We need a self-propelled flame-heating carriage for shipyards: it carries a twin-hose oxy-propane torch along a seam and preheats the plate. Men do this by hand now, and the heat comes out uneven. Travel must be adjustable from 0.1 to 2 m/min, and a 100 mm band of 15 mm plate should warm by about 100 K at 0.2 m/min. Gas comes at 3 bar oxygen and 0.5 bar propane, power at 42 V AC. The torch end carries 3 kg and sets the flame 20 to 200 mm above the plate. By hand we want 130 mm of height, 100 mm across and 50 mm of fine adjustment along the seam, against 300, 200 and 50 N. The head must hold 100 N m about the upright axis and 50 N m about the travel direction when someone leans on it.

It runs between low stiffeners, so wheels and frame must fit in 900 x 650 mm. Keep it under 120 kg, with one point for a crane hook. Decks slope up to 10 degrees: it must climb that and neither roll off nor tip over, however the head is set. One man moves it between jobs, with up to 250 N on the handle. One stop button kills the drives and signals the yard's gas valves. The plate may be under weld, so no stray current may run into the carriage if the nozzle touches it. The yards also want to hang their own gear on it, with 48.3 mm scaffold clamps and a 60 mm post. Some will fit wire-feed gear later, so build in a driven output of 18 N m at about 25 rpm and room for a 30 kg spool, 415 x 103 mm with a 50.5 mm bore.

We'll build 200 a year. We're a small machine builder: our folding press can't put two walls on one hood, and two fitters assemble with hand tools.

The designer's answer:

## What the slope and the spool ask

I take 95 kg for the machine and 30 kg for a spool. On 10 degrees the carriage needs 1226 N x (0.174 + 0.03 rolling) = 250 N at the wheels. On 150 mm wheels that is 19 N m, so I rate the drive at 20 N m, with 40 N m peak.

The head hangs well ahead of the column. I size its guides for 300 N acting 300 mm ahead of them.

## Four choices that set the layout

| Choice | Taken | Rejected, and why |
|---|---|---|
| Driven wheels | both axles, joined by a chain: needs 0.21 grip on the slope | one axle: needs 0.41, too much for rubber on scale and oil |
| Body | cast aluminium hood, 7 mm wall: shell about 10 kg | 5 mm welded steel: about 21 kg for the same 0.53 m², and its bearing seats must still be machined |
| Torch boom | the wire drive's own housing | a separate arm: the wire drive must reach the seam too, so there would be two sets of slides |
| Height guide | ball bushes on two rods | a plain sleeve on the column: 90 N m over 156 mm presses 577 N on each end, so friction of 0.2 adds 231 N to a 300 N lift |

The price of the third choice is a motor and gearbox that stand idle in flame work.

## Moving off, and being pushed

A bought 42 V worm gearmotor gives 12 N m at 4000/470 rpm. A 20:40 gear pair doubles that to 24 N m before losses. The axle turns at 4.26 rpm, which is 2.0 m/min. The worm should hold the carriage on a slope, so the drive has no brake of its own.

A worm can't be pushed backwards, so the pinion slides 21 mm out of mesh by a lever on the deck. Pinion and gear have pointed tooth ends so that they find each other. That leaves about 12 mm of full tooth in mesh. At peak, 40 N m / 40 mm = 1000 N, and 1000 / (12 x 2 x 0.32) = 130 MPa, under half the 305 MPa yield of normalised C45.

The push handle is solid 22 mm S355. Its 250 N acts at 48 degrees to the bar, 609 mm above the foot: 186 N x 0.609 m = 113 N m, or 108 MPa.

## Column, slides and clamps

The two 20 mm rods stand beside a 60 mm column. Bush centres are 97 mm apart, so 90 N m puts 464 N on each bush, and about 500 N with the head run out sideways. The bushes are rated at 882 N for running and, as usual for this size, about 1370 N at rest. Someone leaning on the head with 100 N m about the upright axis adds 100 / 0.078 / 2 = 641 N, so the worst bush then sees about 1100 N. If the 50 N m about the travel direction comes too, it adds 50 / 0.097 / 2 = 258 N sideways, which makes about 1200 N. The slide is at rest then, so that passes, with little in hand.

Height and cross slides have M16 x 2 screws in bronze nuts. Lifting 300 N takes about 0.5 N m, or 13 N on a 36 mm crank. The 2.5 degree lead angle keeps them from running down.

The swivel clamp is an M10 screw 72 mm from the axis. 200 N on its 98 mm bar gives 9.8 kN, and one face at 0.15 friction holds 106 N m. The tilt joint is a 40 mm trunnion in a slit eye. The same screw force holds about 2 x 9800 x 0.15 x 0.02 = 59 N m.

A 4 mm laminate plate parts the head from the slides. Its four screws sit in laminate cups.

## Flame and reach

A 0.72 mm jet at 3 bar passes about 1.0 m³/h of oxygen. At 4:1 that burns 0.46 kg/h of propane, or 5.9 kW. The torch's 2 mm propane way costs about 0.01 of the 0.5 bar. If 40% enters the plate, the band (565 J per mm for 100 K) heats at 4.2 mm/s, 0.25 m/min.

The nozzle tip starts 173 mm above the plate. The height slide lowers it 70 mm and the holder bar 102 mm; together they raise it 80 mm. The holder arm must first be drawn out 60 mm, so that the torch's knobs clear the gearbox when the bar rises.

## Wire gear for later

The feed motor gives 150 W at 4000 rpm, 0.36 N m. Through 3:1 spur gears and a 52:1 worm, at 40% efficiency, that is 22 N m at 25.6 rpm. A plain hub and cap cover the shaft's end until it is used.

The spool sits on a cast arm behind the column. 300 N at 399 mm from the arm's foot is 120 N m, about 2.4 kN in each of two M10 screws.

## Pieces

| Family | Material | Process, and what it asks |
|---|---|---|
| Carriage body, gearbox, reel arm | A356 | sand cast: draft, stock on seats; the body's corner posts thicken upward to feed the lugs |
| Motor housing | 6063-T6 | extruded: one constant finned section |
| Saddle, cross slider, tilt eye, clamp blocks | 6061-T6 | milled, and drilled from several sides |
| Axles, axle gear, pinion | C45 | turned; gears hobbed; bearing seats ground |
| Worm, spur pair | 42CrMo4 | turned, hobbed or threaded, hardened |
| Tube frame, torch holder | S235 | sawn tube, welded |
| Base plate, column foot, top plate | S235 | laser-cut, drilled |
| Control cases, chassis | DC01 | punched or laser-cut, folded |
| Panels | 5052-H32 | laser-cut, engraved, folded |
| Fine slide, torch head and union | brass | milled or turned |
| Nozzle | copper | turned |
| Tyres | NBR | moulded on aluminium hubs |
| Spool sleeve, hose block | acetal | turned; milled |

The press can't fold two walls on one hood, so the control box is two hoods with a flat partition between them.

Bought: the travel gearmotor, the feed motor's stator and armature, bearing units, ball bushes, profile rail, worm wheel, chain, torch shank, meters, switches and the scaffold clamp. The side rail is two 48.3 mm scaffold tubes. A slit ring on the deck takes the 60 mm post.

## Hoses and cables

Two 13 mm hoses hang in a coil behind the control box, pass a block on a mast and reach the torch from behind. The feed motor's cable hangs in a loop so that it follows slides and tilt. The travel cable runs down inside the column. The three sockets differ in size, so no plug fits the wrong one.

The stop button drops the contactor, which stays off until restarted. A second contact goes out through the supply socket to the gas valves.

## Building and servicing it

1. Gearmotor, clutch shaft, axles and chain go in from below; the bottom cover closes them.
2. Tube frame, post socket and handle are bolted on.
3. The column goes on the deck, then spool arm, box arm, saddle and top plate.
4. The greased feed unit is clamped in its eye, then mast, holder and torch follow.
5. Wired control modules and hoses come last.

Hand tools don't do for the feed motor's stator and pinion, the worm's spur wheel and the lead nuts: with 0.04 to 0.08 mm of interference they need a press or heat. Whether your fitters have these is still to be asked; if not, the parts must come ready fitted.

To reach the drive, the tube frame comes off first (four M12 bolts), as it hides the bottom cover's six screws. The feed motor's brushes change from outside.

## Check against the brief

| Target | Verdict |
|---|---|
| 0.1 to 2 m/min | top speed 2.0 on paper, with nothing in hand; that and steady running at 0.1 to be tested |
| 100 K at 0.2 m/min | 0.25 worked out; the 40% is assumed, to be tested |
| Flame 20 to 200 mm up | met, with the arm drawn out |
| 130, 100 and 50 mm by hand | met: about 13 and 9 N on the cranks, a few newtons on the fine knob |
| 3 kg at the torch | to be tested with the slope |
| Hold 100 and 50 N m | 106 and 59 on paper, with the worst bush at 1200 N of about 1370; thin, to be tested |
| Base 900 x 650 | met, about 783 x 555 with the scaffold clamp |
| Under 120 kg | met by estimate, 95 kg |
| Climb 10 degrees | 250 N needed, 267 N rated: thin with a spool, and each kg that the brake and wider casting add takes 9.81 N x 0.204 = 2 N more; to be weighed and tested |
| Not roll off | driving: left to the worm, whose hold is to be tested. Clutch out: missed |
| Not tip at 10 degrees | missed narrowly: estimated 10.2 degrees at worst, but 9.8 with all the hose stowed; the wheels must stand wider apart, using the 95 mm of width still free: how far has to be worked out, and it means a wider casting, with the hose coil hung clear of it |
| 250 N on the handle | strength met: 108 of 345 MPa in the bar, about 6.6 of 48 kN in its M16 stud. Pushing takes 1226 N x 0.03 = 37 N on the level, but all 250 N up 10 degrees with a spool, so the spool must come off there: 932 N x 0.204 = 190 N. Turning on the fixed wheels is to be tested |
| Crane hook | missed: there is one loop, its strength to be tested, but the machine hangs an estimated 13 to 16 degrees askew, and can swing as it leaves the deck. The loop must move over the centre of gravity, its place to be worked out for one parked head position, and the spool must come off before lifting |
| Stop button, insulation | met by layout |
| 48.3 mm clamps, 60 mm post | clamps met; post met only in part: straight ahead the head hangs over its socket, so a tall post needs the head moved aside; the socket must move to the rear end of the side frame, where a tall post clears the head but still stops the spool arm, even an empty one, from swinging past; its gap to the control box must be checked |
| 18 N m at 25 rpm, 30 kg spool | met on paper: 22 N m, and a sleeve 50 mm in diameter and 116 mm long for the spool |

Other trade-offs: with the clutch out, nothing holds the carriage on a slope. A spring brake on one axle must bite before the teeth part, and stay on unless a lever on the push handle is held: 1226 N x 0.174 x 0.075 m = 16 N m at least. As worm and brake then lock both gears, the motor must creep while the clutch goes back in, or the pointed teeth can't find each other. The head swings only 25 degrees toward the rail, and must be raised before it passes over carriage or rail.

The model below still has no brake, the narrow track, and loop and post socket in their old places. It can't be released until all four are put right.

design.py (build123d, millimetres) builds the pieces and their assembly, and ends with product, the parts list, where each made piece names the folder of its shop programs. Its other words: bodies: what moves as one, the first standing still; joins: how the copies of a body hold; joints: a tree, each at 0 in the pose drawn; stops: copies that meet at the end of a range; couples: gears, screws, belts and cables; followers: pushed along until they touch; rolls: how it runs on the floor; cables: drawn only; order: each copy with the way it comes from, and how far; show: about six seconds of the product at work; along: threaded on before the wire is fixed; pushed: stays until it is moved on; carries: the load of its use; yearly: how many are made in a year; spec: the ratings, loads, sizes and flows of such a product; drives: what moves each axis; tools: tool points with their payload. Part 1 of 5:

FILE: design.py
"""Self-propelled flame-heating carriage with a twin-hose oxy-propane torch. x runs along the seam, the head leads toward -x.

 The feed unit's housing is the torch's boom."""
import math

from build123d import *


# Carriage
BODY_L, BODY_W, RIM_Z, CHEEK_Z, CHEEK_W, END_R = 684, 360, 40, 174, 56, 52
BODY_WALL, DECK_Z, HANGER_Z = 7, 175, 150
CORNER_X, CORNER_Z, CORNER_Y, CORNER_PAD, HANDLE_ANGLE = 288, 122, 152, 47, 48
LUG_X, OUTRIGGER_Z = 346, 52
CORNER_POST = ((RIM_Z, 324, 138), (72, 316, 137), (116, 313, 136), (168, 274, 134.5))  # z, and x and y of its inner corner: it thickens upward, so that it feeds the lug
COVER_X, COVER_W, COVER_Z, COVER_PAD_X, COVER_SCREW_Y, COVER_SCREW_Z = 334, 240, 26, 342, (-106, 0, 106), 60
COVER_SEAT_Z, BEAD_X = 73, 326  # a bead along each end feeds the screw pads from the corner posts, and is milled off with the cover's seat
SOCKET_X, SOCKET_D, SOCKET_H, SOCKET_TURN, SOCKET_PINCH, SOCKET_SCREWS = -238, 104, 30, 105, 63, ((-29, 29), (-29, -29))
WHEEL_D, WHEEL_W, HUB_D, WHEEL_Y = 150, 36, 128, 129
AXLE_Z = WHEEL_D / 2
AXLE_D, AXLE_L, WHEEL_SEAT, WHEEL_SEAT_L = 20, 300, 17, 29
HUB_SEAT, AXLE_COLLAR, AXLE_SHOULDER, DOWEL_D, UNIT_DOWEL_Y, HANGER_DOWELS = 22, 26, 89.5, 6, 13.5, ((-53, 23), (53, 23))
UNIT_DOWEL_L, DIAMOND_LAND, DIAMOND_PLAY, DOWEL_SLOT = 20, 1, 0.05, 1  # the second pin of a pair is relieved, or stands in a slot this much longer than wide
CHAIN_PITCH, CHAIN_ROLLER, CHAIN_LINKS, CHAIN_Y, SPROCKET_TEETH = 9.525, 6.35, 108, -75, 15  # ISO 606 06B-1
CHAIN_SLACK = 0.4  # taken off the centres
AXLE_X = (CHAIN_LINKS - SPROCKET_TEETH) * CHAIN_PITCH / 4 - CHAIN_SLACK / 2
UNIT_Y = 108
FINAL_MODULE, PINION_TEETH, GEAR_TEETH, GEAR_Y, GEAR_W, GEAR_L = 2, 20, 40, 24, 18, 34
POINT_ANGLE, POINT_DEPTH = 60, 5.5  # the tooth ends that meet as the clutch goes in are pointed
DRIVE_X = AXLE_X - FINAL_MODULE * (PINION_TEETH + GEAR_TEETH) / 2
DRIVE_Y, DRIVE_BOLTS, BRACKET_T, HANGERS = 10, 56, 5, ((-66, 23), (66, 23))
PINION_Y, PINION_L, GROOVE_Z, CLUTCH_THROW, CRANK_R, CRANK_Z = 23, 40, 30.5, 21, 22, 100
CLUTCH_HALF = math.degrees(math.asin(CLUTCH_THROW / 2 / CRANK_R))
CLUTCH_X, CLUTCH_Y = DRIVE_X + CRANK_R * math.cos(math.radians(CLUTCH_HALF)), PINION_Y + GROOVE_Z + CLUTCH_THROW / 2
GATE_T, GATE_SCREWS, DETENT_R, CLUTCH_STOP_R, LEVER_L, LEVER_T = 6, ((-32, 0), (32, 0)), 26, 42, 100, 10

# Tube frame and push handle
OUTRIGGER_D, OUTRIGGER_FROM, OUTRIGGER_TO = 33.7, -345, 185
OUTRIGGER_X = LUG_X + OUTRIGGER_D / 2
CRUSH_D, CRUSH_WALL = 20, 3.5  # sleeves that take the bolts' squeeze
RAIL_D, RAIL_Y, RAIL_PITCH, RAIL_FROM, RAIL_TO = 48.3, -312, 128, -372, 391  # EN 39 scaffold tube
RAIL_Z = OUTRIGGER_Z + (OUTRIGGER_D + RAIL_D) / 2
END_PLATE_W, END_PLATE_T, COUPLER_X, COUPLER_TURN = 60, 5, -14, 18
HANDLE_D, HANDLE_L, HANDLE_FOOT, GRIP_L = 22, 665, 30, 122
HANDLE_STUD, HANDLE_STUD_L, HANDLE_SOCKET, HANDLE_FLATS = 16, 24, 20, 36

# Column
COLUMN_D, COLUMN_TOP, CAP_H, CAP_SCREWS, TOP_T = 60, 485, 12, ((-12, -12), (12, 12)), 12
BASE_W, BASE_T, BASE_BOLTS, FOOT_D, FOOT_T, SWIVEL_R, SWIVEL = 200, 12, 164, 200, 12, 72, 90
SWIVEL_SCREW = -65  # the slot reaches SWIVEL to each side of this angle, so the head swings away from the rail
PIVOT_D, PIVOT_SCREW_R, CABLE_WAY, CABLE_EXIT_Z, GROMMET_HOLE = 44, 14.5, 13, 447, 14
FOOT_Z = DECK_Z + BASE_T
COLUMN_Z = FOOT_Z + FOOT_T
ROD_D, ROD_X, ROD_Y, LEAD_X, LEAD_D, LEAD_PITCH, JOURNAL = 20, -78, 39, -94, 16, 2, 10
SADDLE_Z, SADDLE_H, SADDLE_W, SADDLE_FRONT, SADDLE_BACK, LEDGE_Y, LEDGE_Z = 269, 156, 124, -112, -52, -2, 385
LEDGE_W = LEDGE_Y + SADDLE_W / 2  # the ledge ends flush with the saddle's side, so that the cross crank turns clear of it
LOWER, LIFT = SADDLE_Z - COLUMN_Z, COLUMN_TOP - SADDLE_Z - SADDLE_H
BUSH_D, BUSH_L, BUSH_FLOOR, BUSH_AT, CLIP_GROOVE, CLIP_T = 32, 42, 13, 4.1, 33.7, 1.2  # linear ball bushes and their DIN 472 circlips
NUT_D, NUT_L, HEIGHT_NUT_Z, THRUST_T, THRUST_OD, THRUST_H, THRUST_SEAT = 24, 30, 70, 1.5, 24, 9, 2  # the height screw hangs on a 51100 bearing
THROW, CRANK_HUB, CRANK_T, CRANK_PARKED = 36, 17, 10, -120  # the slides' cranks
PLATE_PLAY, END_PLAY = 0.4, 0.2  # along a shaft that passes a rolled plate, and between machined faces
CROSS_X, CROSS_RAIL, CROSS_TRAVEL, CROSS_SCREW_Z, RAIL_SCREW_Y = -140, 35, 100, 314, (-48, -14)
GUIDE_L, GUIDE_H, GUIDE_PITCH, GUIDE_BOLTS = 196, 40, 60, 35  # size 25 profile rail and carriage, ISO 12090
CROSS_Z = LEDGE_Z + CROSS_RAIL / 2
SLIDER_X, SLIDER_L, SLIDER_W, SLIDER_Z, SLIDER_TOP = -166, 52, 98, 283, LEDGE_Z - GUIDE_H
CROSS_END, CROSS_STOP_Z, CROSS_STOP_T, CROSS_STOP_SCREWS = LEDGE_Y + SLIDER_W + CROSS_TRAVEL, 330, 8, (-10, 10)
EYE_T, EYE_W, EYE_CLAMP, TRUNNION_D, TILT, TILT_STOP_R, TILT_PIN = 30, 80, 42, 40, 45, 25, 5
EYE_BOLTS = [(y, CROSS_SCREW_Z + z) for y in (-31, 31) for z in (-22, 22)]
BLOCK_H, BLOCK_FACE, BLOCK_BOLTS, BLOCK_PINCH = 50, 48, 60, 49
REEL_BLOCK_Z, REEL_X, REEL_Z, REEL_KNEE, REEL_ARM_W, REEL_HUB_D, REEL_HUB_W, SPINDLE_L, REEL_COLLAR_L = 250, 447, 641, 180, 48, 70, 32, 128, 12
REEL_TURN = -7
LOOP_D, LOOP_R, LOOP_TOP, LOOP_FOOT, LOOP_LEAN, LOOP_TURN = 12, 43, 709, 29, 7, -45

# Control box
BOX_TURN, BOX_FRONT, BOX_LEFT, BOX_Z, BOX_H, BOX_DEPTH, FEED_W, TRAVEL_W = -7, -472, -162, 442, 200, 230, 230, 122
SHEET, PANEL_T, PANEL_Y, CASE_DROP = 1.5, 2, 20, 4
METER, METER_CUT, METER_POSTS, METER_Z, FEED_METERS = 72, 68, 32, 132, (-50.5, 50.5)  # IEC 61554
KNOB_Z, FEED_KNOBS, TRAVEL_KNOBS, CATCH_Z, FEED_CATCHES = 46, (-78, -26, 26, 78), (-26, 26), 182, (-58, 58)
BLANK_AT, BLANK_HOLE = (-51, 75), 12
SIDE_Y, SIDE_Z, SIDE_HOLES, KNOCKOUT, KNOCKOUT_H = 124, 98, (30, 124), 42, 0.6
RIBS, RIB_L, RIB_W, RIB_H = [(SIDE_Y + side * 52, 104) for side in (-1, 1)], 152, 30, 1.5
BOX_ARM_W, BOX_ARM_H, BOX_ARM_END, FLANGE_T, STRAP_T, STRAP_W, STRAP_Y, STRAP_SCREWS = 40, 50, 436, 8, 5, 30, (78, 208), (-138, 44, 94, 166)
CASE_SCREW_Y, CASE_SCREW_Z, LIP_SCREW_Y = (62, 190), 17, 40
BOARD_W, BOARD_L, BOARD_T, BOARD_Y, BOARD_HOLES, BOARD_LIFT, FEED_BOARD_X = 100, 100, 1.6, 143, 90, 8, 55
CONTACTOR_AT, TRANSFORMER_AT, PART_SCREWS, CONTACTOR_H, TRANSFORMER_H = (-78, 117), (-78, 168), 36, 62, 46
SUPPLY_AT, FUSE_AT, CONTROL_FUSE_AT, BREAKER_AT = (-80, 160), (-30, 160), (70, 160), (20, 160)
FEED_PLUG_AT, TRAVEL_PLUG_AT, SOCKET_THREADS = (-25, 36), (-28, 36), (27, 19, 15)  # three sizes, so that no plug fits another's socket
STOP_HOLE, BACK_FLANGE, SEAM = 22.3, 20, 0.3  # the stop button stands on the box's end, beside the panel
CONTACTOR_POSTS = (-1.2, -0.4, 0.4, 1.2)  # two poles, the holding contact and the coil, in post pitches
TERMINAL_PITCH, TERMINAL_Y = 5.08, 43
TERMINALS = {"J1": (-17, 1, 2), "J2": (26, 1, 3), "J3": (-32, 1, 2), "J4": (-10, -1, 3), "J5": (25, -1, 2), "J6": (3, 1, 3)}  # x, front or back edge, poles
WIRE_D, FEED_CABLE_D, TRAVEL_CABLE_D = 2.2, 8, 7
SLACK_Z = 260  # the feed motor's cable hangs down to here, so that it follows both slides and the tilt
THYRISTOR_X, THYRISTOR_Z, THYRISTOR_H = (55, 20), 90, 22

# Feed unit: placed from the feed shaft and the motor's axis
FEED_X, FEED_Z, HEAD_Y = -457, 350, 42
WORM_MODULE, WORM_D, WHEEL_TEETH, WORM_L, SPUR_MODULE, SPUR_TEETH, MOTOR_TEETH, SPUR_W = 1.5, 21, 52, 40, 1, 57, 19, 10
LEAD_ANGLE = math.degrees(math.asin(WORM_MODULE / WORM_D))
WORM_LEAD = math.pi * WORM_MODULE / math.cos(math.radians(LEAD_ANGLE))
WORM_Z = FEED_Z + (WORM_D + WHEEL_TEETH * WORM_LEAD / math.pi) / 2
MOTOR_Z = WORM_Z - SPUR_MODULE * (SPUR_TEETH + MOTOR_TEETH) / 2
GEARBOX_LEFT, GEARBOX_RIGHT, GEARBOX_BOTTOM, GEARBOX_TOP, GEARBOX_FRONT, GEARBOX_BACK = -530, -398, 297, 440, -19, 91
GEARBOX_WALL, BACK_SCREWS, BACK_T, GASKET_T, GASKET_GAP = 14, [(x, z) for x in (-66, 52) for z in (-16, 78)], 8, 0.5, 0.46
BACK_DOWELS = [(x, 30) for x, _ in BACK_SCREWS[::2]]  # they set the back bearing in line with the front one
FLANGE_W, FLANGE_H, FLANGE_SCREWS, FLANGE_SPIGOT, BOSS_D, BOSS_H = 100, 21, 78, 60, 92, 16
WORM_COVER_SCREWS = [(u, v) for u in (-26, 26) for v in (-21, 21)]
ADAPTER_T, HOUSING_L, BELL_T, STATOR_D, TIE_SCREWS = 28, 118, 28, 82, [(u, v) for u in (-40, 40) for v in (-47, 47)]
HOUSING_X = GEARBOX_RIGHT + ADAPTER_T
BELL_X = HOUSING_X + HOUSING_L
MOUNT_SCREWS, MOUNT_W, INSULATOR_T = [(u, v) for u in (-30, 30) for v in (-30, 30)], 86, 4  # four M10 at 60 centres
CUP_D, CUP_FLOOR, CUP_H, TRUNNION_BOSS = 23, 3, 14, 60  # each of those screws lies in an insulating cup
MOTOR_SIDE, MOTOR_TOP, MOTOR_BOTTOM, FINS = 56, 66, 76, (-24, -12, 0, 12, 24)
BRUSH_AT, BRUSH_THREAD, GLAND_UP = 101, 18, -27  # on the far side and underneath
MAST, MAST_X, MAST_BOLTS, MAST_FROM, MAST_TO, HOSE_D, HOSE_BLOCK = 22, -321, (-30, 16), 314, 738, 13, (24, 42, 46)
FEED_HUB_Y, FEED_HUB_L, CAP_L, KNOB_L, KNOB_PIN = -58, 30, 28, 32, 6

# Torch holder
TUBE, SLEEVE, SLEEVE_WALL, HOLDER_T = 30, 35, 2, 5
TUBE_WALL = 3  # the wing screws would dent a thinner one
ARM_Y, ARM_SLEEVE_FROM, ARM_SLEEVE_L, ARM_END, ARM_TRAVEL, ARM_SCREW_X = 4, -532, 127, -289, 100, -492
HOLDER_SCREWS = [(x, y) for x in (-500, -428) for y in (34, 54)]
PLAY = (SLEEVE - TUBE) / 2 - SLEEVE_WALL - 0.02  # the wing screws push each tube over by this much
ARM_SLEEVE_Z = GEARBOX_TOP + HOLDER_T + SLEEVE / 2
BAR_X, BAR_SLEEVE_Z, BAR_SLEEVE_L, BAR_FROM, BAR_TO, BAR_DROP, BAR_SCREW_Z, BACK_SCREW_Z = -586, 445, 91, 345, 652, 102, 482, 512
POST_PLATE, POST_PLATE_Z, POST_SOCKET, POST_D, POST_Y, PIVOT_Z, POST_BELOW = (96, 85, 10), 340, (40, 36), 28, -44, 266, 13
POST_X = BAR_X + PLAY - TUBE / 2 - POST_PLATE[2] - POST_SOCKET[0] / 2
POST_FLAT, DISC_D, DISC_T, DISC_SCREWS, PIVOT, PIVOT_STOP_R = 12, 52, 10, 22, 15, 21
FRAME_L, FRAME_W, FRAME_H, WINDOW_L, WINDOW_H, TONGUE_L, WINDOW_AT = 98, 26, 32, 76, 18, 26, 52
FRAME_X = POST_X + POST_FLAT + DISC_T
RIDER_L, RIDER_W, RIDER_H, STUD_Y = 44, 28, 46, 27
TORCH_AT, TORCH_DIP, TORCH_TURN, TORCH_D = (-10, 0, -40), 33, -47, 24
TORCH_PIN_R, TORCH_SWING, SEAL_T, POST_PIN = 10.5, 45, 1.5, 8
NIPPLE_X, NIPPLE_END, HOSE_ON = 10.5, 204, 17

# UCP204 bearing units
UNIT_H = 33.3  # shaft height
UNIT_L = 127  # length of the foot
UNIT_A = 38  # width of the foot
UNIT_E = 95  # bolt spacing
UNIT_HOLE = 13  # bolt slot width
UNIT_SLOT = 18  # bolt slot length
UNIT_G = 14  # foot thickness at the bolts
UNIT_TOP = 65  # height in all
UNIT_BODY = 26  # width of the housing round the bearing
UNIT_BORE = 20  # shaft diameter
UNIT_SEAT = 47  # ball seat of the insert
UNIT_B = 31  # inner ring's length
UNIT_SHORT = 12.7  # inner ring from the middle to its short end
UNIT_BO = 17  # insert's outer ring width
UNIT_RIM = 28.2  # inner ring's outside
UNIT_GRUB = 6  # two grub screws, 120 degrees apart
UNIT_KEY = 3  # hexagon key for them
UNIT_END = 4.8  # grub screws from the long end

PITCH = {3: 0.5, 4: 0.7, 5: 0.8, 6: 1, 8: 1.25, 10: 1.5, 12: 1.75, 16: 2}
CLEAR = {3: 3.4, 4: 4.5, 5: 5.5, 6: 6.6, 8: 9, 10: 11, 12: 13.5, 16: 17.5}
CLINCH = {4: 5.4, 5: 6.4}
EDGE_BREAK, SHEET_BREAK = 0.5, 0.3  # on the cut edges of castings, and of sheet and tube, that a hand meets
K6 = 0.01  # how far a shaft stands over size in a bearing
PX, NX, PY, NY, PZ, NZ = (1, 0, 0), (-1, 0, 0), (0, 1, 0), (0, -1, 0), (0, 0, 1), (0, 0, -1)
ON_BASE = (Align.CENTER, Align.CENTER, Align.MIN)
CUT = Mode.SUBTRACT
BOTH = (-1, 1)


# ---------------------------------------------------------------- features
def at(point, z=PZ, x=None):
    """A place whose z axis points along z."""
    return Location(Plane(point, x_dir=x or (PY if abs(Vector(z).X) > 0.5 else PX), z_dir=z))


def polar(radius, angle):
    return radius * math.cos(math.radians(angle)), radius * math.sin(math.radians(angle))


def block(x0, x1, y0, y1, z0, z1, mode=Mode.ADD):
    with Locations(((x0 + x1) / 2, (y0 + y1) / 2, (z0 + z1) / 2)):
        Box(abs(x1 - x0), abs(y1 - y0), abs(z1 - z0), mode=mode)


def boss(d, length, along, *points, mode=Mode.ADD):
    with Locations(*[at(p, along) for p in points]):
        Cylinder(d / 2, length, align=ON_BASE, mode=mode)


def drill(d, depth, along, *points):
    boss(d, depth, along, *points, mode=CUT)


def sink(d, hole, along, *points):
    """A 90 degree countersink."""
    with Locations(*[at(p, along) for p in points]):
        Cone(d / 2, hole / 2, (d - hole) / 2, align=ON_BASE, mode=CUT)


def seat(d, depth, along, *points):
    """A fitted bore with its lead-in."""
    drill(d, depth, along, *points)
    sink(d + 1, d, along, *points)


def dowel_slot(d, depth, along, point):
    """A slot along x for a pair's second dowel, with its lead-in."""
    with BuildSketch(Plane(point)) as slot:
        SlotCenterToCenter(DOWEL_SLOT, d)
    extrude(slot.sketch, depth, dir=along, mode=CUT)
    with BuildSketch(Plane(point)) as mouth:
        SlotCenterToCenter(DOWEL_SLOT, d + 1)
    loft([mouth.sketch, Pos(Vector(along) / 2) * slot.sketch], ruled=True, mode=CUT)


def tap(size, depth, along, *points):
    """A blind thread, drilled three pitches deeper."""
    drill(size, depth, along, *points)
    drill(round(size - PITCH[size] + 0.01, 1), depth + 3 * PITCH[size], along, *points)


def turned(*corners, edge=0.5):
    """Revolves the corners (radius, z) about z. Outer square corners are broken by edge, or by a corner's own third value."""
    points, area = [], sum(a[0] * b[1] - a[1] * b[0] for a, b in zip(corners, corners[1:] + corners[:1]))
    for before, corner, after in zip(corners[-1:] + corners[:-1], corners, corners[1:] + corners[:1]):
        p = Vector(corner[:2])
        a, b = (Vector(before[:2]) - p).normalized(), (Vector(after[:2]) - p).normalized()
        size = corner[2] if len(corner) > 2 else edge
        square = p.X > 0 and size and abs(a.dot(b)) < 0.01 and b.cross(a).Z * area > 0
        points += [p + a * size, p + b * size] if square else [p]
    revolve(Face(Wire.make_polygon([(p.X, 0, p.Y) for p in points])), Axis.Z)


def ring(inner, outer, length, edge=0.0):
    with BuildPart() as part:
        turned((inner / 2, 0), (outer / 2, 0), (outer / 2, length), (inner / 2, length), edge=edge)
    return part.part


def rounded(corners, plane=Plane.XY):
    """A face through corners (x, y) or (x, y, radius)."""
    with BuildSketch(plane) as face:
        Polygon(*[c[:2] for c in corners], align=None)
        for c in corners:
            if len(c) > 2:
                fillet(face.vertices().sort_by_distance((c[0], c[1], 0))[0], c[2])
    return face.sketch


def arc_slot(radius, middle, half, width, plane=Plane.XY):
    with BuildSketch(plane) as face:
        with BuildLine(mode=Mode.PRIVATE) as path:
            CenterArc((0, 0), radius, middle - half, 2 * half)
        SlotArc(path.edge(), width)
    return face.sketch


def folded(corners, thickness, radius, plane):
    """The section of a bent sheet whose middle runs through the corners."""
    with BuildSketch(plane) as face:
        with BuildLine():
            FilletPolyline(*corners, radius=radius + thickness / 2)
        trace(line_width=thickness)
    return face.sketch


def break_rim(sheet):
    """Breaks both edges of a sheet's cut rim."""
    rim = sheet.faces().filter_by(lambda face: face.area < face.outer_wire().length * SHEET / 2)
    chamfer([edge for edge in rim.edges() if edge.length > SHEET + SHEET_BREAK], SHEET_BREAK)


def keyway(width, top, z0, z1):
    block(0, top, -width / 2, width / 2, z0, z1, CUT)


def key_seat(shaft, width, depth, z0, z1):
    """A seat for a DIN 6885 A key, on the +x side of a shaft along z."""
    with BuildSketch(Plane((shaft / 2 - depth, 0, (z0 + z1) / 2), x_dir=PZ, z_dir=PX)) as face:
        SlotOverall(z1 - z0, width)
    extrude(face.sketch, depth + 1, mode=CUT)


def tooth_gap(module, teeth, backlash):
    """The gap between two 20 degree involute teeth, on +x."""
    pitch_r, pressure = module * teeth / 2, math.radians(20)
    base, root, tip = pitch_r * math.cos(pressure), pitch_r - 1.25 * module, pitch_r + 1.1 * module
    involute = lambda a: math.tan(a) - a
    half = lambda r: math.degrees(math.pi / teeth / 2 + backlash / 2 / pitch_r - involute(pressure) + involute(math.acos(min(base / r, 1))))
    start = root + 0.3 * module
    flank = [polar(r, half(r)) for r in (start + (tip - start) * k / 4 for k in range(5))]
    foot = polar(root, half(start) - math.degrees(0.2 * module / root))
    other = [(x, -y) for x, y in flank]
    return Face(Wire([Edge.make_spline([Vector(p) for p in flank]), Edge.make_line(flank[-1], (tip + 1, 0)), Edge.make_line((tip + 1, 0), other[-1]),
                      Edge.make_spline([Vector(p) for p in other]), Edge.make_line(other[0], (foot[0], -foot[1])),
                      Edge.make_line((foot[0], -foot[1]), foot), Edge.make_line(foot, flank[0])]))


def tooth_gaps(module, teeth, z0, z1, backlash=0.15):
    """Cuts spur teeth; a tooth's middle lies on +x."""
    with PolarLocations(0, teeth, 180 / teeth):
        add(Pos(0, 0, z0) * Solid.extrude(tooth_gap(module, teeth, backlash), (0, 0, z1 - z0)), mode=CUT)


def point_run(teeth):
    """The radii between which a tooth's end is pointed."""
    return FINAL_MODULE * (teeth - 2) / 2, FINAL_MODULE * (teeth + 2) / 2 + 1


def point_teeth(teeth, face, inward):
    """A V through the end of each gap leaves the teeth pointed, so that they find each other."""
    (start, end), half = point_run(teeth), POINT_DEPTH * math.tan(math.radians(POINT_ANGLE / 2))
    with BuildPart(mode=Mode.PRIVATE) as vee:
        extrude(rounded([(-half, face), (half, face), (0, face + inward * POINT_DEPTH)], Plane.YZ.offset(start)), end - start, dir=PX)
        with Locations(at((start, 0, face), (0, 0, inward))):
            Cone(half, 0, POINT_DEPTH, align=ON_BASE)
    with PolarLocations(0, teeth, 180 / teeth):
        add(vee.part, mode=CUT)


def spanner_flats(across, z0, z1):
    for side in BOTH:
        block(-across, across, side * across / 2, side * across, z0, z1, CUT)


def hexagon(flats, z0, z1, mode=Mode.ADD):
    with BuildSketch(Plane.XY.offset(z0)) as face:
        RegularPolygon(flats / 2, 6, major_radius=False)
    extrude(face.sketch, z1 - z0, mode=mode)


def square_tube(size, wall, length):
    with BuildPart() as tube:
        with BuildSketch():
            RectangleRounded(size, size, 2 * wall)
            RectangleRounded(size - 2 * wall, size - 2 * wall, wall, mode=CUT)
        extrude(amount=length)
    return tube.part


def drafted(x0, x1, y0, y1, z0, z1, corner, draft=2):
    """A cast pad that narrows from z0 to z1."""
    with BuildSketch(Plane.XY.offset(z0)) as face:
        with Locations(((x0 + x1) / 2, (y0 + y1) / 2)):
            RectangleRounded(abs(x1 - x0), abs(y1 - y0), corner)
    with BuildPart() as pad:
        extrude(face.sketch, z1 - z0, taper=draft)
    return pad.part


# ---------------------------------------------------------------- standard parts
def make_cap_screw(d, length, low=False):
    head, key = {3: (5.5, 2.5), 4: (7, 3), 5: (8.5, 4), 6: (10, 5), 8: (13, 6), 10: (16, 7 if low else 8)}[d]
    height = 0.6 * d if low else d
    with BuildPart() as screw:
        turned((0, -length), (d / 2, -length), (d / 2, 0), (head / 2, 0, 0), (head / 2, height), (0, height), edge=d / 10)
        hexagon(key, 0.45 * height, height, CUT)
    return screw.part


def make_sunk_screw(d, length):
    with BuildPart() as screw:
        turned((0, -length), (d / 2, -length), (d / 2, -0.62 * d), (1.12 * d, 0), (0, 0), edge=d / 10)
        hexagon({5: 3, 6: 4, 8: 5}[d], -0.44 * d, 0, CUT)
    return screw.part


def make_pan_screw(d, length):
    head, height = {3: (5.6, 2.4), 4: (8, 3.1), 5: (9.5, 3.7)}[d]
    with BuildPart() as screw:
        turned((0, -length), (d / 2, -length), (d / 2, 0), (head / 2, 0, 0), (head / 2, 0.45 * height), (0.3 * head, height), (0, height), edge=d / 10)
        with Locations(Pos(0, 0, height), Pos(0, 0, height) * Rot(0, 0, 90)):
            Box(d, d / 5, height, mode=CUT)
    return screw.part


def make_set_screw(d, length):
    with BuildPart() as screw:
        turned((0, -length), (d / 2, -length), (d / 2, 0, 0), (0, 0), edge=d / 10)
        hexagon(d / 2, -d / 2, 0, CUT)
    return screw.part


def make_nut(d, flats, height):
    with BuildPart() as nut:
        turned((d / 2, 0, 0), (0.6 * flats, 0), (0.6 * flats, height), (d / 2, height, 0), edge=min(0.1 * flats, height / 3))
        hexagon(flats, 0, height, Mode.INTERSECT)
    return nut.part


def make_hex_bolt(d, length):
    with BuildPart() as bolt:
        add(make_nut(0, *{10: (16, 6.4), 12: (18, 7.5)}[d]))
        turned((0, -length), (d / 2, -length), (d / 2, 0, 0), (0, 0), edge=0.6)
    return bolt.part


def make_dowel(d, length):
    return ring(0, d, length, 0.1 * d)


def make_diamond_pin():
    """Its head stands on z = 0 and bears on two lands at +y and -y, so that it gives way along x."""
    head, shank = (DOWEL_D - DIAMOND_PLAY) / 2, DOWEL_D / 2
    with BuildPart() as pin:
        turned((0, 0), (head, 0), (head, UNIT_G), (shank, UNIT_G, 0), (shank, UNIT_DOWEL_L), (0, UNIT_DOWEL_L), edge=0.1 * DOWEL_D)
        land_x, land_y = DIAMOND_LAND / 2, math.sqrt(head ** 2 - DIAMOND_LAND ** 2 / 4)
        waist = land_x + land_y * math.tan(math.radians(30))
        tip = waist * math.tan(math.radians(60))
        for side in BOTH:
            extrude(rounded([(0, tip), (side * waist, 0), (0, -tip), (side * DOWEL_D, -tip), (side * DOWEL_D, tip)]), UNIT_G, dir=PZ, mode=CUT)
    return pin.part


def make_spring_pin(d, length):
    with BuildPart() as pin:  # ISO 8752, as it sits in its hole
        turned((0.3 * d, 0, 0), (d / 2, 0), (d / 2, length), (0.3 * d, length, 0), edge=0.1 * d)
        block(-0.06 * d, 0.06 * d, -d, 0, 0, length, CUT)
    return pin.part


def make_key(width, length):
    with BuildPart() as key:
        with BuildSketch(Plane((0, 0, length / 2), x_dir=PZ, z_dir=PX)):
            SlotOverall(length, width)
        extrude(amount=width)
    return key.part


def make_clinch_nut(d):
    with BuildPart() as nut:
        body = {4: 7.9, 5: 8.7}[d] / 2
        turned((d / 2, -0.9), (CLINCH[d] / 2, -0.9), (CLINCH[d] / 2, 0), (body, 0), (body, 2), (d / 2, 2), edge=0)
    return nut.part


def make_wing_screw(d, length):
    span, height, hub, thick = {8: (39, 20, 10, 4), 10: (51, 25, 12, 5.4)}[d]  # DIN 316
    lobe = 0.165 * span
    with BuildPart() as screw:
        turned((0, -length), (d / 2, -length), (d / 2, 0), (d, 0), (0.82 * d, hub), (0, hub), edge=0.8)
        for side in BOTH:
            with BuildSketch(Plane.XZ):
                with Locations((side * (span / 2 - lobe), height - lobe)):
                    Circle(lobe)
                Polygon((side * 0.2 * d, 0.2 * hub), (side * 0.8 * d, 0.2 * hub), (side * (span / 2 - 0.4 * lobe), height - 1.7 * lobe), (side * (span / 2 - 1.6 * lobe), height - 0.4 * lobe), (side * 0.2 * d, 0.9 * hub), align=None)
            extrude(amount=thick / 2, both=True)
    return screw.part


def make_tommy_screw(length, neck):
    with BuildPart() as screw:
        turned((0, -length), (5, -length), (5, 0), (9, 0), (9, neck + 9), (0, neck + 9), edge=1)
        boss(7, 112, PX, (-14, 0, neck))
        with Locations((98, 0, neck)):
            Sphere(7)
    return screw.part


def make_star_knob():
    with BuildPart() as knob:  # DIN 6336, 50 across
        turned((0, -60), (5, -60), (5, 0), (11, 0), (11, 13), (25, 22), (25, 28), (19, 32), (0, 32), edge=1)
        with PolarLocations(33, 7):
            Cylinder(11.5, 70, mode=CUT)
    return knob.part


def make_ball_knob():
    with BuildPart() as knob:  # DIN 319, 32 across
        with Locations((0, 0, 13)):
            Sphere(16)
        split(bisect_by=Plane.XY)
        boss(8, 10, NZ, (0, 0, 0))
    return knob.part


def make_plunger_body():
    with BuildPart() as body:
        turned((0, -16), (4, -16), (4, 0), (2.2, 0, 0), (2.2, -0.27, 0), (2.3, -0.27), (2.3, -10), (0, -10), edge=0.6)
        block(-5, 5, -0.6, 0.6, -16, -14.5, CUT)
    return body.part


def make_plunger_ball():
    with BuildPart() as ball:
        with Locations((0, 0, -0.75)):
            Sphere(2.25)
    return ball.part


def make_unit_housing():
    hub = UNIT_TOP - UNIT_H
    with BuildPart() as housing:
        with BuildSketch():
            RectangleRounded(UNIT_L, UNIT_A, 0.3 * UNIT_A)
        extrude(amount=UNIT_G)
        fillet(housing.edges().group_by(Axis.Z)[-1], 2)
        with BuildSketch(Plane.XZ):
            with Locations((0, UNIT_H)):
                Circle(hub)
            Polygon((-1.12 * hub, 0.5 * UNIT_G), (1.12 * hub, 0.5 * UNIT_G), (hub, UNIT_H), (-hub, UNIT_H), align=None)
        extrude(amount=UNIT_BODY / 2, both=True)
        split(bisect_by=Plane.XY)  # nothing hangs below the foot
        with Locations(Pos(0, 0, UNIT_H) * Rot(0, 40, 0)):  # the grease nipple
            Cylinder(3.5, hub + 3, align=(Align.CENTER, Align.CENTER, Align.MIN))
            Cylinder(2.2, hub + 7, align=(Align.CENTER, Align.CENTER, Align.MIN))
        with Locations((0, 0, UNIT_H)):
            Sphere(UNIT_SEAT / 2 + 0.2, mode=Mode.SUBTRACT)  # the insert swivels in this seat
        with Locations((0, UNIT_BODY / 2, UNIT_H)):
            Box(UNIT_BO + 0.6, UNIT_BODY, UNIT_SEAT + 0.4, mode=Mode.SUBTRACT)  # the insert goes in here, turned on edge
        Box(1.7 * hub, UNIT_A - 14, 0.6 * UNIT_G, mode=Mode.SUBTRACT)  # hollow below
        with BuildSketch():
            with Locations((-UNIT_E / 2, 0), (UNIT_E / 2, 0)):
                SlotOverall(UNIT_SLOT, UNIT_HOLE)
        extrude(amount=UNIT_G, mode=Mode.SUBTRACT)
        drill(DOWEL_D, UNIT_G, PZ, *[(side * UNIT_E / 2, -UNIT_DOWEL_Y, 0) for side in BOTH])
    return housing.part


def make_unit_outer_ring():
    with BuildPart() as ring:
        Sphere(UNIT_SEAT / 2)
        Cylinder(UNIT_SEAT, UNIT_BO, mode=Mode.INTERSECT)
        Cylinder(UNIT_RIM / 2 + 0.05, UNIT_BO, mode=Mode.SUBTRACT)
        with Locations((0, 0, -UNIT_BO / 2), (0, 0, UNIT_BO / 2)):
            Cylinder(0.2 * UNIT_RIM + 0.3 * UNIT_SEAT, 2.4, mode=Mode.SUBTRACT)  # the seals lie a little deep
    return Location((0, 0, UNIT_H), (90, 0, 0)) * ring.part


def make_unit_inner_ring():
    with BuildPart() as ring:
        Cylinder(UNIT_RIM / 2, UNIT_B, align=(Align.CENTER, Align.CENTER, Align.MIN))
        chamfer(ring.edges().filter_by(GeomType.CIRCLE), 0.6)
        Cylinder(UNIT_BORE / 2, 3 * UNIT_B, mode=Mode.SUBTRACT)
        for turn in (80, -160):
            side = Pos(0, 0, UNIT_B - UNIT_END) * Rot(0, 0, turn) * Pos(UNIT_RIM / 2, 0, 0) * Rot(0, 90, 0)
            with Locations(side):
                Cylinder(UNIT_GRUB / 2, 1.6, mode=Mode.SUBTRACT)  # a grub screw, just under the surface
            with BuildSketch(Plane(side)):
                RegularPolygon(UNIT_KEY / math.sqrt(3), 6)
            extrude(amount=-3, mode=Mode.SUBTRACT)
    return Location((0, UNIT_SHORT, UNIT_H), (90, 0, 0)) * ring.part


SPROCKET_R = CHAIN_PITCH / 2 / math.sin(math.pi / SPROCKET_TEETH)
SPROCKET_HUB, HUB_KEYWAY = 22.35, HUB_SEAT / 2 + 2.8


def make_sprocket():
    with BuildPart() as sprocket:
        turned((HUB_SEAT / 2, -2.65), (20, -2.65), (24.85, -1.4), (24.85, 1.4), (20, 2.65), (17, 2.65), (17, SPROCKET_HUB), (HUB_SEAT / 2, SPROCKET_HUB), edge=0)
        with BuildSketch():
            with PolarLocations(SPROCKET_R, SPROCKET_TEETH):
                Circle(0.52 * CHAIN_ROLLER)
                Polygon((-1.6, -2.85), (2.4, -5), (2.4, 5), (-1.6, 2.85), align=None)
        extrude(amount=2.65, both=True, mode=CUT)
        keyway(6, HUB_KEYWAY, -3, 23)
        drill(6, 9, NY, (0, 18, 12.5))
    return sprocket.part


def make_chain():
    """Closed round both sprockets, which turn about z at x = -AXLE_X and +AXLE_X."""
    run, pins = (CHAIN_LINKS - SPROCKET_TEETH) / 2, []
    for k in range(CHAIN_LINKS):
        side, s = (1, k) if k < CHAIN_LINKS / 2 else (-1, k - CHAIN_LINKS / 2)
        x, y = ((2 * s / run - 1) * AXLE_X, SPROCKET_R) if s < run else tuple(Vector(AXLE_X, 0) + polar(SPROCKET_R, 90 - (s - run) * 360 / SPROCKET_TEETH))[:2]
        pins.append((side * x, side * y))
    with BuildPart() as chain:
        with BuildSketch(Plane.XY.offset(2.86), Plane.XY.offset(-5.36)):
            SlotCenterToCenter(2 * AXLE_X, 2 * SPROCKET_R + 8.26)
            SlotCenterToCenter(2 * AXLE_X, 2 * SPROCKET_R - 8.26, mode=CUT)
        extrude(amount=2.5)
        with Locations(*pins):
            Cylinder(CHAIN_ROLLER / 2, 13.5)
    return chain.part


def make_ball_bush():
    with BuildPart() as bush:
        r = BUSH_D / 2
        turned((ROD_D / 2 + 0.02, 0), (r, 0), (r, 5.75), (r - 0.75, 5.75), (r - 0.75, 7.35), (r, 7.35), (r, BUSH_L - 7.35), (r - 0.75, BUSH_L - 7.35), (r - 0.75, BUSH_L - 5.75),
               (r, BUSH_L - 5.75), (r, BUSH_L), (ROD_D / 2 + 0.02, BUSH_L), edge=0.2)
    return bush.part


def make_bore_circlip():
    with BuildPart() as clip:  # DIN 472, as it lies in its groove
        with BuildSketch():
            Circle(CLIP_GROOVE / 2)
            with Locations((0, -0.6)):
                Circle(CLIP_GROOVE / 2 - 2.6, mode=CUT)
            with Locations(*[(side * 5.8, -12.7) for side in BOTH]):
                Circle(2.7)
                Circle(1.25, mode=CUT)
            Rectangle(6.6, CLIP_GROOVE, align=(Align.CENTER, Align.MAX), mode=CUT)
        extrude(amount=CLIP_T)
    return clip.part


THRUST_BORE, THRUST_HB, THRUST_R, THRUST_BALL, THRUST_N = JOURNAL, 11, 0.3, 4.762, 10  # 51100


def thrust_helper(bore, outside):
    with BuildPart() as washer:
        Cylinder(outside / 2, (THRUST_H - 0.55 * THRUST_BALL) / 2, align=(Align.CENTER, Align.CENTER, Align.MIN))
        Cylinder(bore / 2, THRUST_H, mode=Mode.SUBTRACT)
        fillet(washer.edges().filter_by(GeomType.CIRCLE).group_by(Axis.Z)[0], THRUST_R)
        with Locations((0, 0, THRUST_H / 2 + 0.02 * THRUST_BALL - 0.02)):
            Torus((THRUST_BORE + THRUST_OD) / 4, 0.52 * THRUST_BALL, mode=Mode.SUBTRACT)  # the groove that the balls run in
    return washer.part


def make_thrust_housing_washer():
    return thrust_helper(THRUST_HB, THRUST_OD)


def make_thrust_balls():
    with BuildPart() as balls:
        Cylinder((THRUST_BORE + THRUST_OD) / 4 + 0.58 * THRUST_BALL, 0.35 * THRUST_BALL)  # the cage
        Cylinder((THRUST_BORE + THRUST_OD) / 4 - 0.58 * THRUST_BALL, THRUST_H, mode=Mode.SUBTRACT)
        with PolarLocations((THRUST_BORE + THRUST_OD) / 4, THRUST_N):
            Sphere(THRUST_BALL / 2)
    return Pos(0, 0, THRUST_H / 2) * balls.part


def make_thrust_shaft_washer():
    return Location((0, 0, THRUST_H), (180, 0, 0)) * thrust_helper(THRUST_BORE, THRUST_OD - 0.2)


GUIDE_RAIL_H, GUIDE_SINK = 22, 9
GUIDE_SCREWS = [(k - 1.5) * GUIDE_PITCH for k in range(4)]


def guide_section(play):
    wide, waist, h = 11.5 + play, 8.3 + play, GUIDE_RAIL_H
    half = [(wide, -play), (wide, 0.45 * h), (waist, 0.58 * h), (waist, 0.68 * h), (wide, 0.8 * h), (wide, 0.95 * h + play), (wide - 0.05 * h, h + play)]
    return rounded(half + [(-y, z) for y, z in half[::-1]], Plane.YZ)


def make_guide_rail():
    """It lies along x, on z = 0."""
    with BuildPart() as rail:
        extrude(guide_section(0), GUIDE_L / 2, both=True)
        drill(7, GUIDE_RAIL_H, NZ, *[(x, 0, GUIDE_RAIL_H) for x in GUIDE_SCREWS])
        drill(11, GUIDE_SINK, NZ, *[(x, 0, GUIDE_RAIL_H) for x in GUIDE_SCREWS])
    return rail.part


def make_guide_carriage():
    with BuildPart() as carriage:
        block(-29, 29, -24, 24, 5.5, GUIDE_H)
        chamfer(carriage.edges().filter_by(Axis.X).group_by(Axis.Z)[-1], 0.8)
        block(-42, 42, -23.3, 23.3, 5.5, GUIDE_H - 1.7)  # end caps with their wipers
        extrude(guide_section(0.15), 42, both=True, mode=CUT)
        drill(6, 8, NZ, *[(x * GUIDE_BOLTS / 2, y * GUIDE_BOLTS / 2, GUIDE_H) for x in BOTH for y in BOTH])
        boss(6, 8, PX, (42, 0, GUIDE_H - 8))  # grease nipple
    return carriage.part


def make_crank_handle():
    with BuildPart() as handle:
        turned((0, -CRANK_T), (3, -CRANK_T), (3, 0), (5, 0, 0), (5, 3), (6, 3), (8, 30), (8, 43, 2), (0, 43))
        hexagon(3, 40, 43, CUT)
    return handle.part


def make_gearmotor_case():
    """The output shaft lies along y; the mounting face is y = 0."""
    with BuildPart() as case:
        block(-40, 40, -70, 0, -40, 64)
        fillet(case.edges().filter_by(Axis.Y), 8)
        boss(69, 26, NX, (-36, -35, 24))
        boss(64, 150, NX, (-62, -35, 24))
        fillet(case.edges().group_by(Axis.X)[0], 8)
        boss(40, 3, PY, (0, 0, 0))
        drill(20.1, 53, NY, (0, 3, 0))
        drill(30.1, 20, NY, (0, -20, 0))
        drill(8, 15, NY, *[(x * DRIVE_BOLTS / 2, 0, z * DRIVE_BOLTS / 2) for x in BOTH for z in BOTH])
    return case.part


def make_gearmotor_shaft():
    shoulder = PINION_Y - DRIVE_Y
    end = shoulder + PINION_L + CLUTCH_THROW
    with BuildPart() as shaft:
        turned((0, -49), (10, -49), (10, -39.9), (15, -39.9), (15, -20.1), (10, -20.1), (10, shoulder), (7.47, shoulder), (7.47, end), (0, end))
        key_seat(15, 5, 3, shoulder + 2, end - 3)
        tap(5, 11, NZ, (0, 0, end))
    return shaft.part


def make_grip():
    with BuildPart() as grip:
        bore = HANDLE_D / 2 - 0.3
        turned((bore, 0), (21, 0), (21, 4), (15, 7), (16, GRIP_L - 8), (17, GRIP_L - 3), (13, GRIP_L), (0, GRIP_L), (0, GRIP_L - 5), (bore, GRIP_L - 5), edge=1)
    return grip.part


COUPLER_HINGE, COUPLER_BOLT, COUPLER_W = 37, -40, 46


def coupler_saddle():
    """The fixed half of a scaffold coupler's eye, over the x axis."""
    with BuildPart() as saddle:
        with BuildSketch(Plane.YZ):
            Circle(RAIL_D / 2 + 7)
            with Locations((COUPLER_BOLT + 2, 9)):
                RectangleRounded(32, 12, 4.5)
            Rectangle(200, 100, align=(Align.CENTER, Align.MAX), mode=CUT)
            Polygon((20, 20), (COUPLER_HINGE + 7, 6), (28, 0), align=None)
            with Locations((COUPLER_HINGE, 0)):
                Circle(9)
            Circle(RAIL_D / 2, mode=CUT)
        extrude(amount=COUPLER_W / 2, both=True)
        block(-11, 11, 20, 50, -10, 10, CUT)
        drill(8, COUPLER_W, PX, (-COUPLER_W / 2, COUPLER_HINGE, 0))
        drill(12.5, 30, PZ, (0, COUPLER_BOLT, 0))
    return saddle.part


def make_coupler_flap():
    with BuildPart() as flap:
        with BuildSketch(Plane.YZ):
            Circle(RAIL_D / 2 + 7)
            with Locations((COUPLER_BOLT + 2, -12)):
                RectangleRounded(32, 10, 4.5)
            with Locations((0, -10), (-100, -3)):
                Rectangle(200, 100, align=(Align.CENTER, Align.MIN), mode=CUT)
            with Locations((COUPLER_BOLT + 2, -12)):
                RectangleRounded(32, 10, 4.5)
            Circle(RAIL_D / 2, mode=CUT)
        extrude(amount=19, both=True)
        with BuildSketch(Plane.YZ):
            Polygon((20, -20), (COUPLER_HINGE + 6, -6), (30, 0), align=None)
            with Locations((COUPLER_HINGE, 0)):
                Circle(8.5)
            Circle(RAIL_D / 2, mode=CUT)
        extrude(amount=10.8, both=True)
        drill(8, COUPLER_W, PX, (-COUPLER_W / 2, COUPLER_HINGE, 0))
        drill(12.5, 30, NZ, (0, COUPLER_BOLT, 0))
    return flap.part


def make_coupler_bolt():
    with BuildPart() as bolt:
        turned((0, -70), (6, -70), (6, 0, 0), (0, 0), edge=1)
        add(drafted(-17, 17, -6.5, 6.5, 0, 9, 3, 10))
    return bolt.part

def make_coupler_body():
    saddle, flap, bolt, nut = coupler_saddle(), make_coupler_flap(), make_coupler_bolt(), make_nut(0, 21, 14)
    upper = Pos(0, 0, RAIL_D + 8) * Rot(0, 0, 90) * Rot(0, 180, 0)
    with BuildPart() as body:
        add([saddle, upper * saddle, upper * Pos(0, COUPLER_HINGE, 0) * Rot(-14, 0, 0) * Pos(0, -COUPLER_HINGE, 0) * flap])
        add([upper * Pos(0, COUPLER_BOLT, 14) * bolt, upper * Pos(0, COUPLER_BOLT, -58) * nut])
        add(upper * at((-COUPLER_W / 2 - 3, COUPLER_HINGE, 0), PX) * ring(0, 11, COUPLER_W + 6, 1.5))
        block(-19, 19, -19, 19, RAIL_D / 2 + 1, RAIL_D / 2 + 7)
    return body.part


def make_rivet(d, grip):
    with BuildPart() as rivet:
        turned((0, -grip - 0.6 * d), (0.5 * d, -grip - 0.45 * d), (0.87 * d, -grip), (d / 2, -grip), (d / 2, 0), (0.87 * d, 0), (0.5 * d, 0.45 * d), (0, 0.6 * d), edge=0)
    return rivet.part


def make_stator():
    with BuildPart() as stator:
        turned((25.5, 0), (STATOR_D / 2 + 0.04, 0), (STATOR_D / 2 + 0.04, 60), (25.5, 60))
        for z in (-7, 59):
            with Locations((0, 0, z)):
                add(ring(54, 74, 8, 2))  # field coils
    return stator.part


def make_armature():
    """z = 0 is the front face of the motor housing."""
    with BuildPart() as armature:
        turned((0, -27), (5, -27), (5, -15), (6, -15), (6, 3), (8, 3), (8, 8), (20, 8, 4), (20, 17), (25, 17), (25, 77), (20, 77), (20, 88, 4), (8, 88), (8, 92),
               (15, 92), (15, 110), (8, 110), (8, HOUSING_L - 3), (6, HOUSING_L - 3), (6, HOUSING_L + 5), (0, HOUSING_L + 5))
    return armature.part


BRUSH_IN = MOTOR_SIDE - 15.05  # from the housing's face to the commutator


def make_brush_holder():
    """z = 0 lies on the motor housing."""
    with BuildPart() as holder:
        turned((0, 3 - BRUSH_IN), (7, 3 - BRUSH_IN), (7, -16), (BRUSH_THREAD / 2, -16), (BRUSH_THREAD / 2, 0), (11, 0), (11, 4), (7, 4), (7, -3), (0, -3))
        block(-3.05, 3.05, -5.05, 5.05, -BRUSH_IN, 0, CUT)
    return holder.part


def make_brush():
    with BuildPart() as brush:
        block(-3, 3, -5, 5, -BRUSH_IN, 20 - BRUSH_IN)
        boss(5.5, BRUSH_IN - 23, NZ, (0, 0, -3))  # its spring
    return brush.part


def make_brush_cap():
    with BuildPart() as cap:
        turned((0, -3), (7, -3), (7, 4), (9, 4), (9, 8), (0, 8))
        block(-10, 10, -1, 1, 6, 8, CUT)
    return cap.part


def make_gland(cable):
    d, flats, cap, height = 16, 19, 21.2, 25
    bore, neck = cable / 2 + 0.1, 0.475 * d
    with BuildPart() as gland:
        turned((bore, -8), (d / 2, -8), (d / 2, 0), (neck, 0), (neck, 5.5), (cap / 2, 5.5), (cap / 2, height - 5), (neck, height), (bore, height), edge=0)
        add(make_nut(2 * bore, flats, 3.5))
    return gland.part


JET_AT, FUEL_WAY_R = -24.5, 5.4


def make_torch_shank():
    """Gas torch handle with both valves; z runs from its outlet back to the hose nipples. The two gases stay apart in it."""
    with BuildPart() as shank:
        turned((0, 0), (10.5, 0, 0.3), (10.5, 10), (12, 12), (12, 66), (13.5, 70), (13.5, 160), (0, 160), edge=1)
        with PolarLocations(14.5, 10):
            with Locations((0, 0, 114)):
                Cylinder(2, 76, mode=CUT)
        block(-15, 15, -14, 14, 22, 58)
        boss(16, 18, NZ, (0, 0, 0))
        boss(8.5, -JET_AT, NZ, (0, 0, 0))
        drill(4, 124, NZ, (-3.5, 0, 160))  # oxygen, to the jet in the middle
        drill(4, 3.5, PX, (-3.5, 0, 38))
        drill(4, 40 - JET_AT, PZ, (0, 0, JET_AT))
        drill(6, 5.5, PZ, (0, 0, JET_AT))
        drill(4, 113, NZ, (3.5, 0, 160))  # fuel gas, to the chamber round the jet
        drill(3, 3.5, PX, (3.5, 0, 48.5))
        drill(2, 67, PZ, (FUEL_WAY_R, 0, -18))
    return shank.part


def make_gas_jet():
    with BuildPart() as jet:
        turned((1.5, -4.5), (3, -4.5), (3, 2.5), (1.5, 3.5), (0.36, 3.5), (0.36, 2), (1.5, 1), edge=0)
        add(make_nut(5, 7, 2.5))
    return jet.part


def make_torch_fittings():
    with BuildPart() as fittings:
        with BuildSketch(Plane.XY.offset(160)):
            SlotOverall(44, 27)
        extrude(amount=10)
        for side in BOTH:
            with Locations((side * NIPPLE_X, 0, 170)):
                add(make_nut(5, 17, 16))
                add(ring(5, 7.5, NIPPLE_END - 170))
            drill(5, 6, NZ, (side * NIPPLE_X, 0, 170))
            drill(4, 7, (side, 0, 0), (side * 3.5, 0, 165))
            drill(4, 7, PZ, (side * 3.5, 0, 160))
    return fittings.part


def make_valve_knob():
    with BuildPart() as knob:
        turned((0, 0), (5, 0), (5, 9), (11, 9), (11, 25), (0, 25), edge=1.5)
        with PolarLocations(12, 12):
            Cylinder(1.8, 60, mode=CUT)
    return knob.part


def make_hose_band():
    with BuildPart() as band:
        with BuildSketch():
            SlotCenterToCenter(HOSE_D, HOSE_D + 1.4)
            SlotCenterToCenter(HOSE_D, HOSE_D - 0.2, mode=CUT)
        extrude(amount=10, both=True)
    return band.part


def make_hose_clip():
    with BuildPart() as clip:  # DIN 3017 worm-drive clip, drawn up tight
        add(ring(HOSE_D - 0.6, HOSE_D + 0.8, 9))
        block(HOSE_D / 2, HOSE_D / 2 + 7, -6, 6, 0, 9)
        boss(6.5, 6, PY, (HOSE_D / 2 + 3.5, 6, 4.5))
        block(HOSE_D / 2, HOSE_D / 2 + 7, 10.5, 12, 4, 5, CUT)
    return clip.part


def make_meter_case():
    """The panel's face is z = 0, and y is up."""
    with BuildPart() as case:
        add(drafted(-METER / 2, METER / 2, -METER / 2, METER / 2, 0, 6, 3, 5))
        block(-31, 31, -31, 31, 2, 6, CUT)
        block(-33.7, 33.7, -33.7, 33.7, -48, 0)
        boss(10, 2.5, PZ, (15, -15, 2))
        block(-26, 15, -15.5, -14.5, 3.5, 4.3)  # needle
        tap(4, 9, PZ, (0, 0, -48))
        boss(5, 8, NZ, *[(side * METER_POSTS / 2, 20, -48) for side in BOTH])
    return case.part


def make_meter_dial():
    with BuildPart() as dial:
        block(-31, 31, -31, 31, 2, 3)
        drill(10, 1, PZ, (15, -15, 2))
        with Locations((15, -15, 3)):
            with PolarLocations(38, 11, 90, 90, endpoint=True):
                Box(5, 0.6, 0.6, mode=CUT)
    return dial.part


def make_meter_glass():
    with BuildPart() as glass:
        block(-31, 31, -31, 31, 4.8, 5.8)
        boss(7, 1.2, PZ, (22, -22, 5.8))  # zero screw
        block(18, 26, -22.4, -21.6, 6.2, 7, CUT)
    return glass.part


def make_meter_stirrup():
    with BuildPart() as stirrup:
        extrude(folded([(-35, -PANEL_T), (-35, -50), (35, -50), (35, -PANEL_T)], 1.5, 1, Plane.XZ), 8, both=True)
        drill(CLEAR[4], 4, NZ, (0, 0, -48))
    return stirrup.part


POT_DEPTH, POT_TAGS, SWITCH_DEPTH, SWITCH_TAGS = 14, (-6, 0, 6), 42, (-9, -3, 3, 9)


def make_control_body(d, depth, tags):
    """A potentiometer or rotary switch behind the panel, with its M10 x 0.75 bush."""
    with BuildPart() as body:
        turned((0, -depth), (d / 2, -depth), (d / 2, -PANEL_T), (5, -PANEL_T), (5, 6), (3.03, 6), (3.03, -5), (4.05, -5), (4.05, -8), (0, -8), edge=0)
        for x in tags:
            block(x - 1.5, x + 1.5, -0.4, 0.4, -depth - 6, -depth)  # solder tags
    return body.part


def make_control_spindle():
    with BuildPart() as spindle:
        turned((0, -7.95), (4, -7.95), (4, -5.05), (3, -5.05), (3, 20), (0, 20), edge=0.3)
        block(1.5, 4, -4, 4, 10, 20, CUT)
    return spindle.part


def d_socket():
    drill(6, 10, PZ, (0, 0, 0))
    with BuildSketch(Plane.XY.offset(10)) as flat:
        Circle(3)
        with Locations((3.5, 0)):
            Rectangle(4, 8, mode=CUT)
    extrude(flat.sketch, 10, mode=CUT)


def make_speed_knob():
    with BuildPart() as knob:
        turned((9.6, 1), (16.5, 1), (16.5, 4), (14.5, 6), (12.5, 25), (9.5, 25), (9, 23.5), (6, 23.5), (5, 26), (0, 26), (0, 6.5), (9.6, 6.5), edge=0)
        with PolarLocations(15.3, 12):
            with Locations((0, 0, 19)):
                Cylinder(2.4, 22, mode=CUT)
        d_socket()
    return knob.part


def make_switch_knob():
    with BuildPart() as knob:
        turned((5.5, 4.3), (14, 4.3), (13.5, 9), (0, 9), (0, 6.5), (5.5, 6.5), edge=0)
        add(drafted(-6.5, 6.5, -14, 14, 8, 25, 3.5, 4))
        drill(4, 1, NZ, (0, 0, 25))
        d_socket()
    return knob.part


def make_panel_catch():
    with BuildPart() as catch:
        turned((0, -8), (2, -8), (2, 0), (6, 0), (6, 4), (0, 4), edge=0.6)
        block(-7, 7, -0.6, 0.6, 2.5, 4, CUT)
    return catch.part


SOCKET_PINS = [[polar(8, 15 + 60 * k) for k in range(6)] + [(0, 0)], [polar(5, 30 + 90 * k) for k in range(4)], [polar(4, 30 + 90 * k) for k in range(4)]]


def make_connector_socket(k):
    r = SOCKET_THREADS[k] / 2
    with BuildPart() as socket:
        turned((0, -10), (r, -10), (r, 0), (r + 2, 0), (r + 2, 2), (r, 2), (r, 9), (r - 2, 9), (r - 2, 2), (0, 2), edge=0)
        block(r - 3, r - 1.9, -1, 1, 2, 9)  # key
        boss(2.4, 5, NZ, *[(x, y, -10) for x, y in SOCKET_PINS[k]])
    return socket.part


def make_connector_plug(k, cable):
    r, bore = SOCKET_THREADS[k] / 2, cable / 2 + 0.1
    with BuildPart() as plug:
        turned((0, 2.2), (r - 2.1, 2.2), (r - 2.1, 9), (r, 9), (r, 3), (r + 2, 3), (r + 2, 14), (r, 14), (r, 32), (r - 2, 36), (r - 2, 42), (bore, 42), (bore, 30), (0, 30), edge=0)
        block(r - 3.1, r - 2, -1.1, 1.1, 2, 9, CUT)
    return plug.part


def make_socket_cap():
    r = SOCKET_THREADS[0] / 2
    with BuildPart() as cap:
        turned((r, 3), (r + 2, 3), (r + 2, 12), (0, 12), (0, 9), (r, 9))
    return cap.part


def make_breaker():
    with BuildPart() as breaker:
        block(-13.5, 13.5, -5.5, 5.5, -32, -SHEET)
        turned((0, -SHEET), (5, -SHEET), (5, 8), (3, 8), (3, 13), (0, 13))
        for side in BOTH:
            block(side * 8 - 3.15, side * 8 + 3.15, -0.4, 0.4, -40, -32)
    return breaker.part


def make_blanking_plug():
    r = BLANK_HOLE / 2 - 0.05
    with BuildPart() as plug:
        turned((r - 1, -9.5), (r - 0.5, -9.5), (r + 0.4, -PANEL_T - 0.5), (r, -PANEL_T), (r, 0), (7.75, 0), (7.75, 1.2), (4, 1.5), (0, 1.5), (0, 0), (r - 1, 0), edge=0)
        with PolarLocations(r, 4):
            with Locations((0, 0, -5.4)):
                Box(6, 1.5, 9, mode=CUT)
    return plug.part


def make_fuse_holder():
    with BuildPart() as holder:
        turned((0, -34), (5, -34), (5, -12), (6, -12), (6, 0), (8, 0), (8, 3), (6.5, 3), (6.5, 11), (0, 11))
    return holder.part


def make_stop_button():
    with BuildPart() as button:
        turned((0, -42), (10.5, -42), (10.5, -14), (11, -14), (11, 0), (14.5, 0), (14.5, 10), (10, 10), (10, 18), (20, 20), (20, 28), (14, 32), (0, 33))
    return button.part


POST_PITCH = 13


def make_chassis_part(height, terminals):
    """A contactor, transformer or thyristor module on its foot, with two M4 inserts below and terminal posts on top."""
    with BuildPart() as part:
        block(-24, 24, -24, 24, 0, 12)
        block(-22, 22, -18, 18, 12, height)
        boss(6, 4, PZ, *[(x * POST_PITCH, y * POST_PITCH, height) for x in terminals for y in BOTH])
        drill(4, 9, PZ, *[(0, side * PART_SCREWS / 2, 0) for side in BOTH])
    return part.part


def make_grommet(bore, wall):
    with BuildPart() as grommet:
        r = GROMMET_HOLE / 2
        turned((bore / 2, -2), (r + 2.5, -2), (r + 2.5, 0), (r, 0), (r, wall), (r + 1, wall), (r + 1, wall + 2), (bore / 2, wall + 2))
    return grommet.part


# ---------------------------------------------------------------- carriage
CORNERS = [(x, y) for x in BOTH for y in BOTH]
UNIT_SEATS = [(x * AXLE_X + s * UNIT_E / 2, y * UNIT_Y) for x, y in CORNERS for s in BOTH]
HANGER_SEATS = [(DRIVE_X + x, DRIVE_Y + y) for x, y in HANGERS]
UNIT_DOWELS = [(x, y - math.copysign(UNIT_DOWEL_Y, y)) for x, y in UNIT_SEATS]  # they hold both axles square, and the gears and chain at their centres
BRACKET_DOWELS = [(DRIVE_X + x, DRIVE_Y + y) for x, y in HANGER_DOWELS]
BASE_SEATS = [(x * BASE_BOLTS / 2, y * BASE_BOLTS / 2) for x, y in CORNERS]
SOCKET = Pos(SOCKET_X, 0, DECK_Z) * Rot(0, 0, SOCKET_TURN)
SOCKET_SEATS = [tuple((SOCKET * Pos(x, y, 0)).position)[:2] for x, y in SOCKET_SCREWS]
GATE_SEATS = [(CLUTCH_X + x, CLUTCH_Y + y) for x, y in GATE_SCREWS]
PAD_DEPTH = 32  # the corner pads are tapped right through


def corner_pad(x, y):
    """The sloping pad on a corner of the carriage; z points out of it."""
    dx, dz = polar(CORNER_PAD, HANDLE_ANGLE)
    return at((x * (CORNER_X + dx), y * CORNER_Y, CORNER_Z + dz), (x * dx, 0, dz), PY)
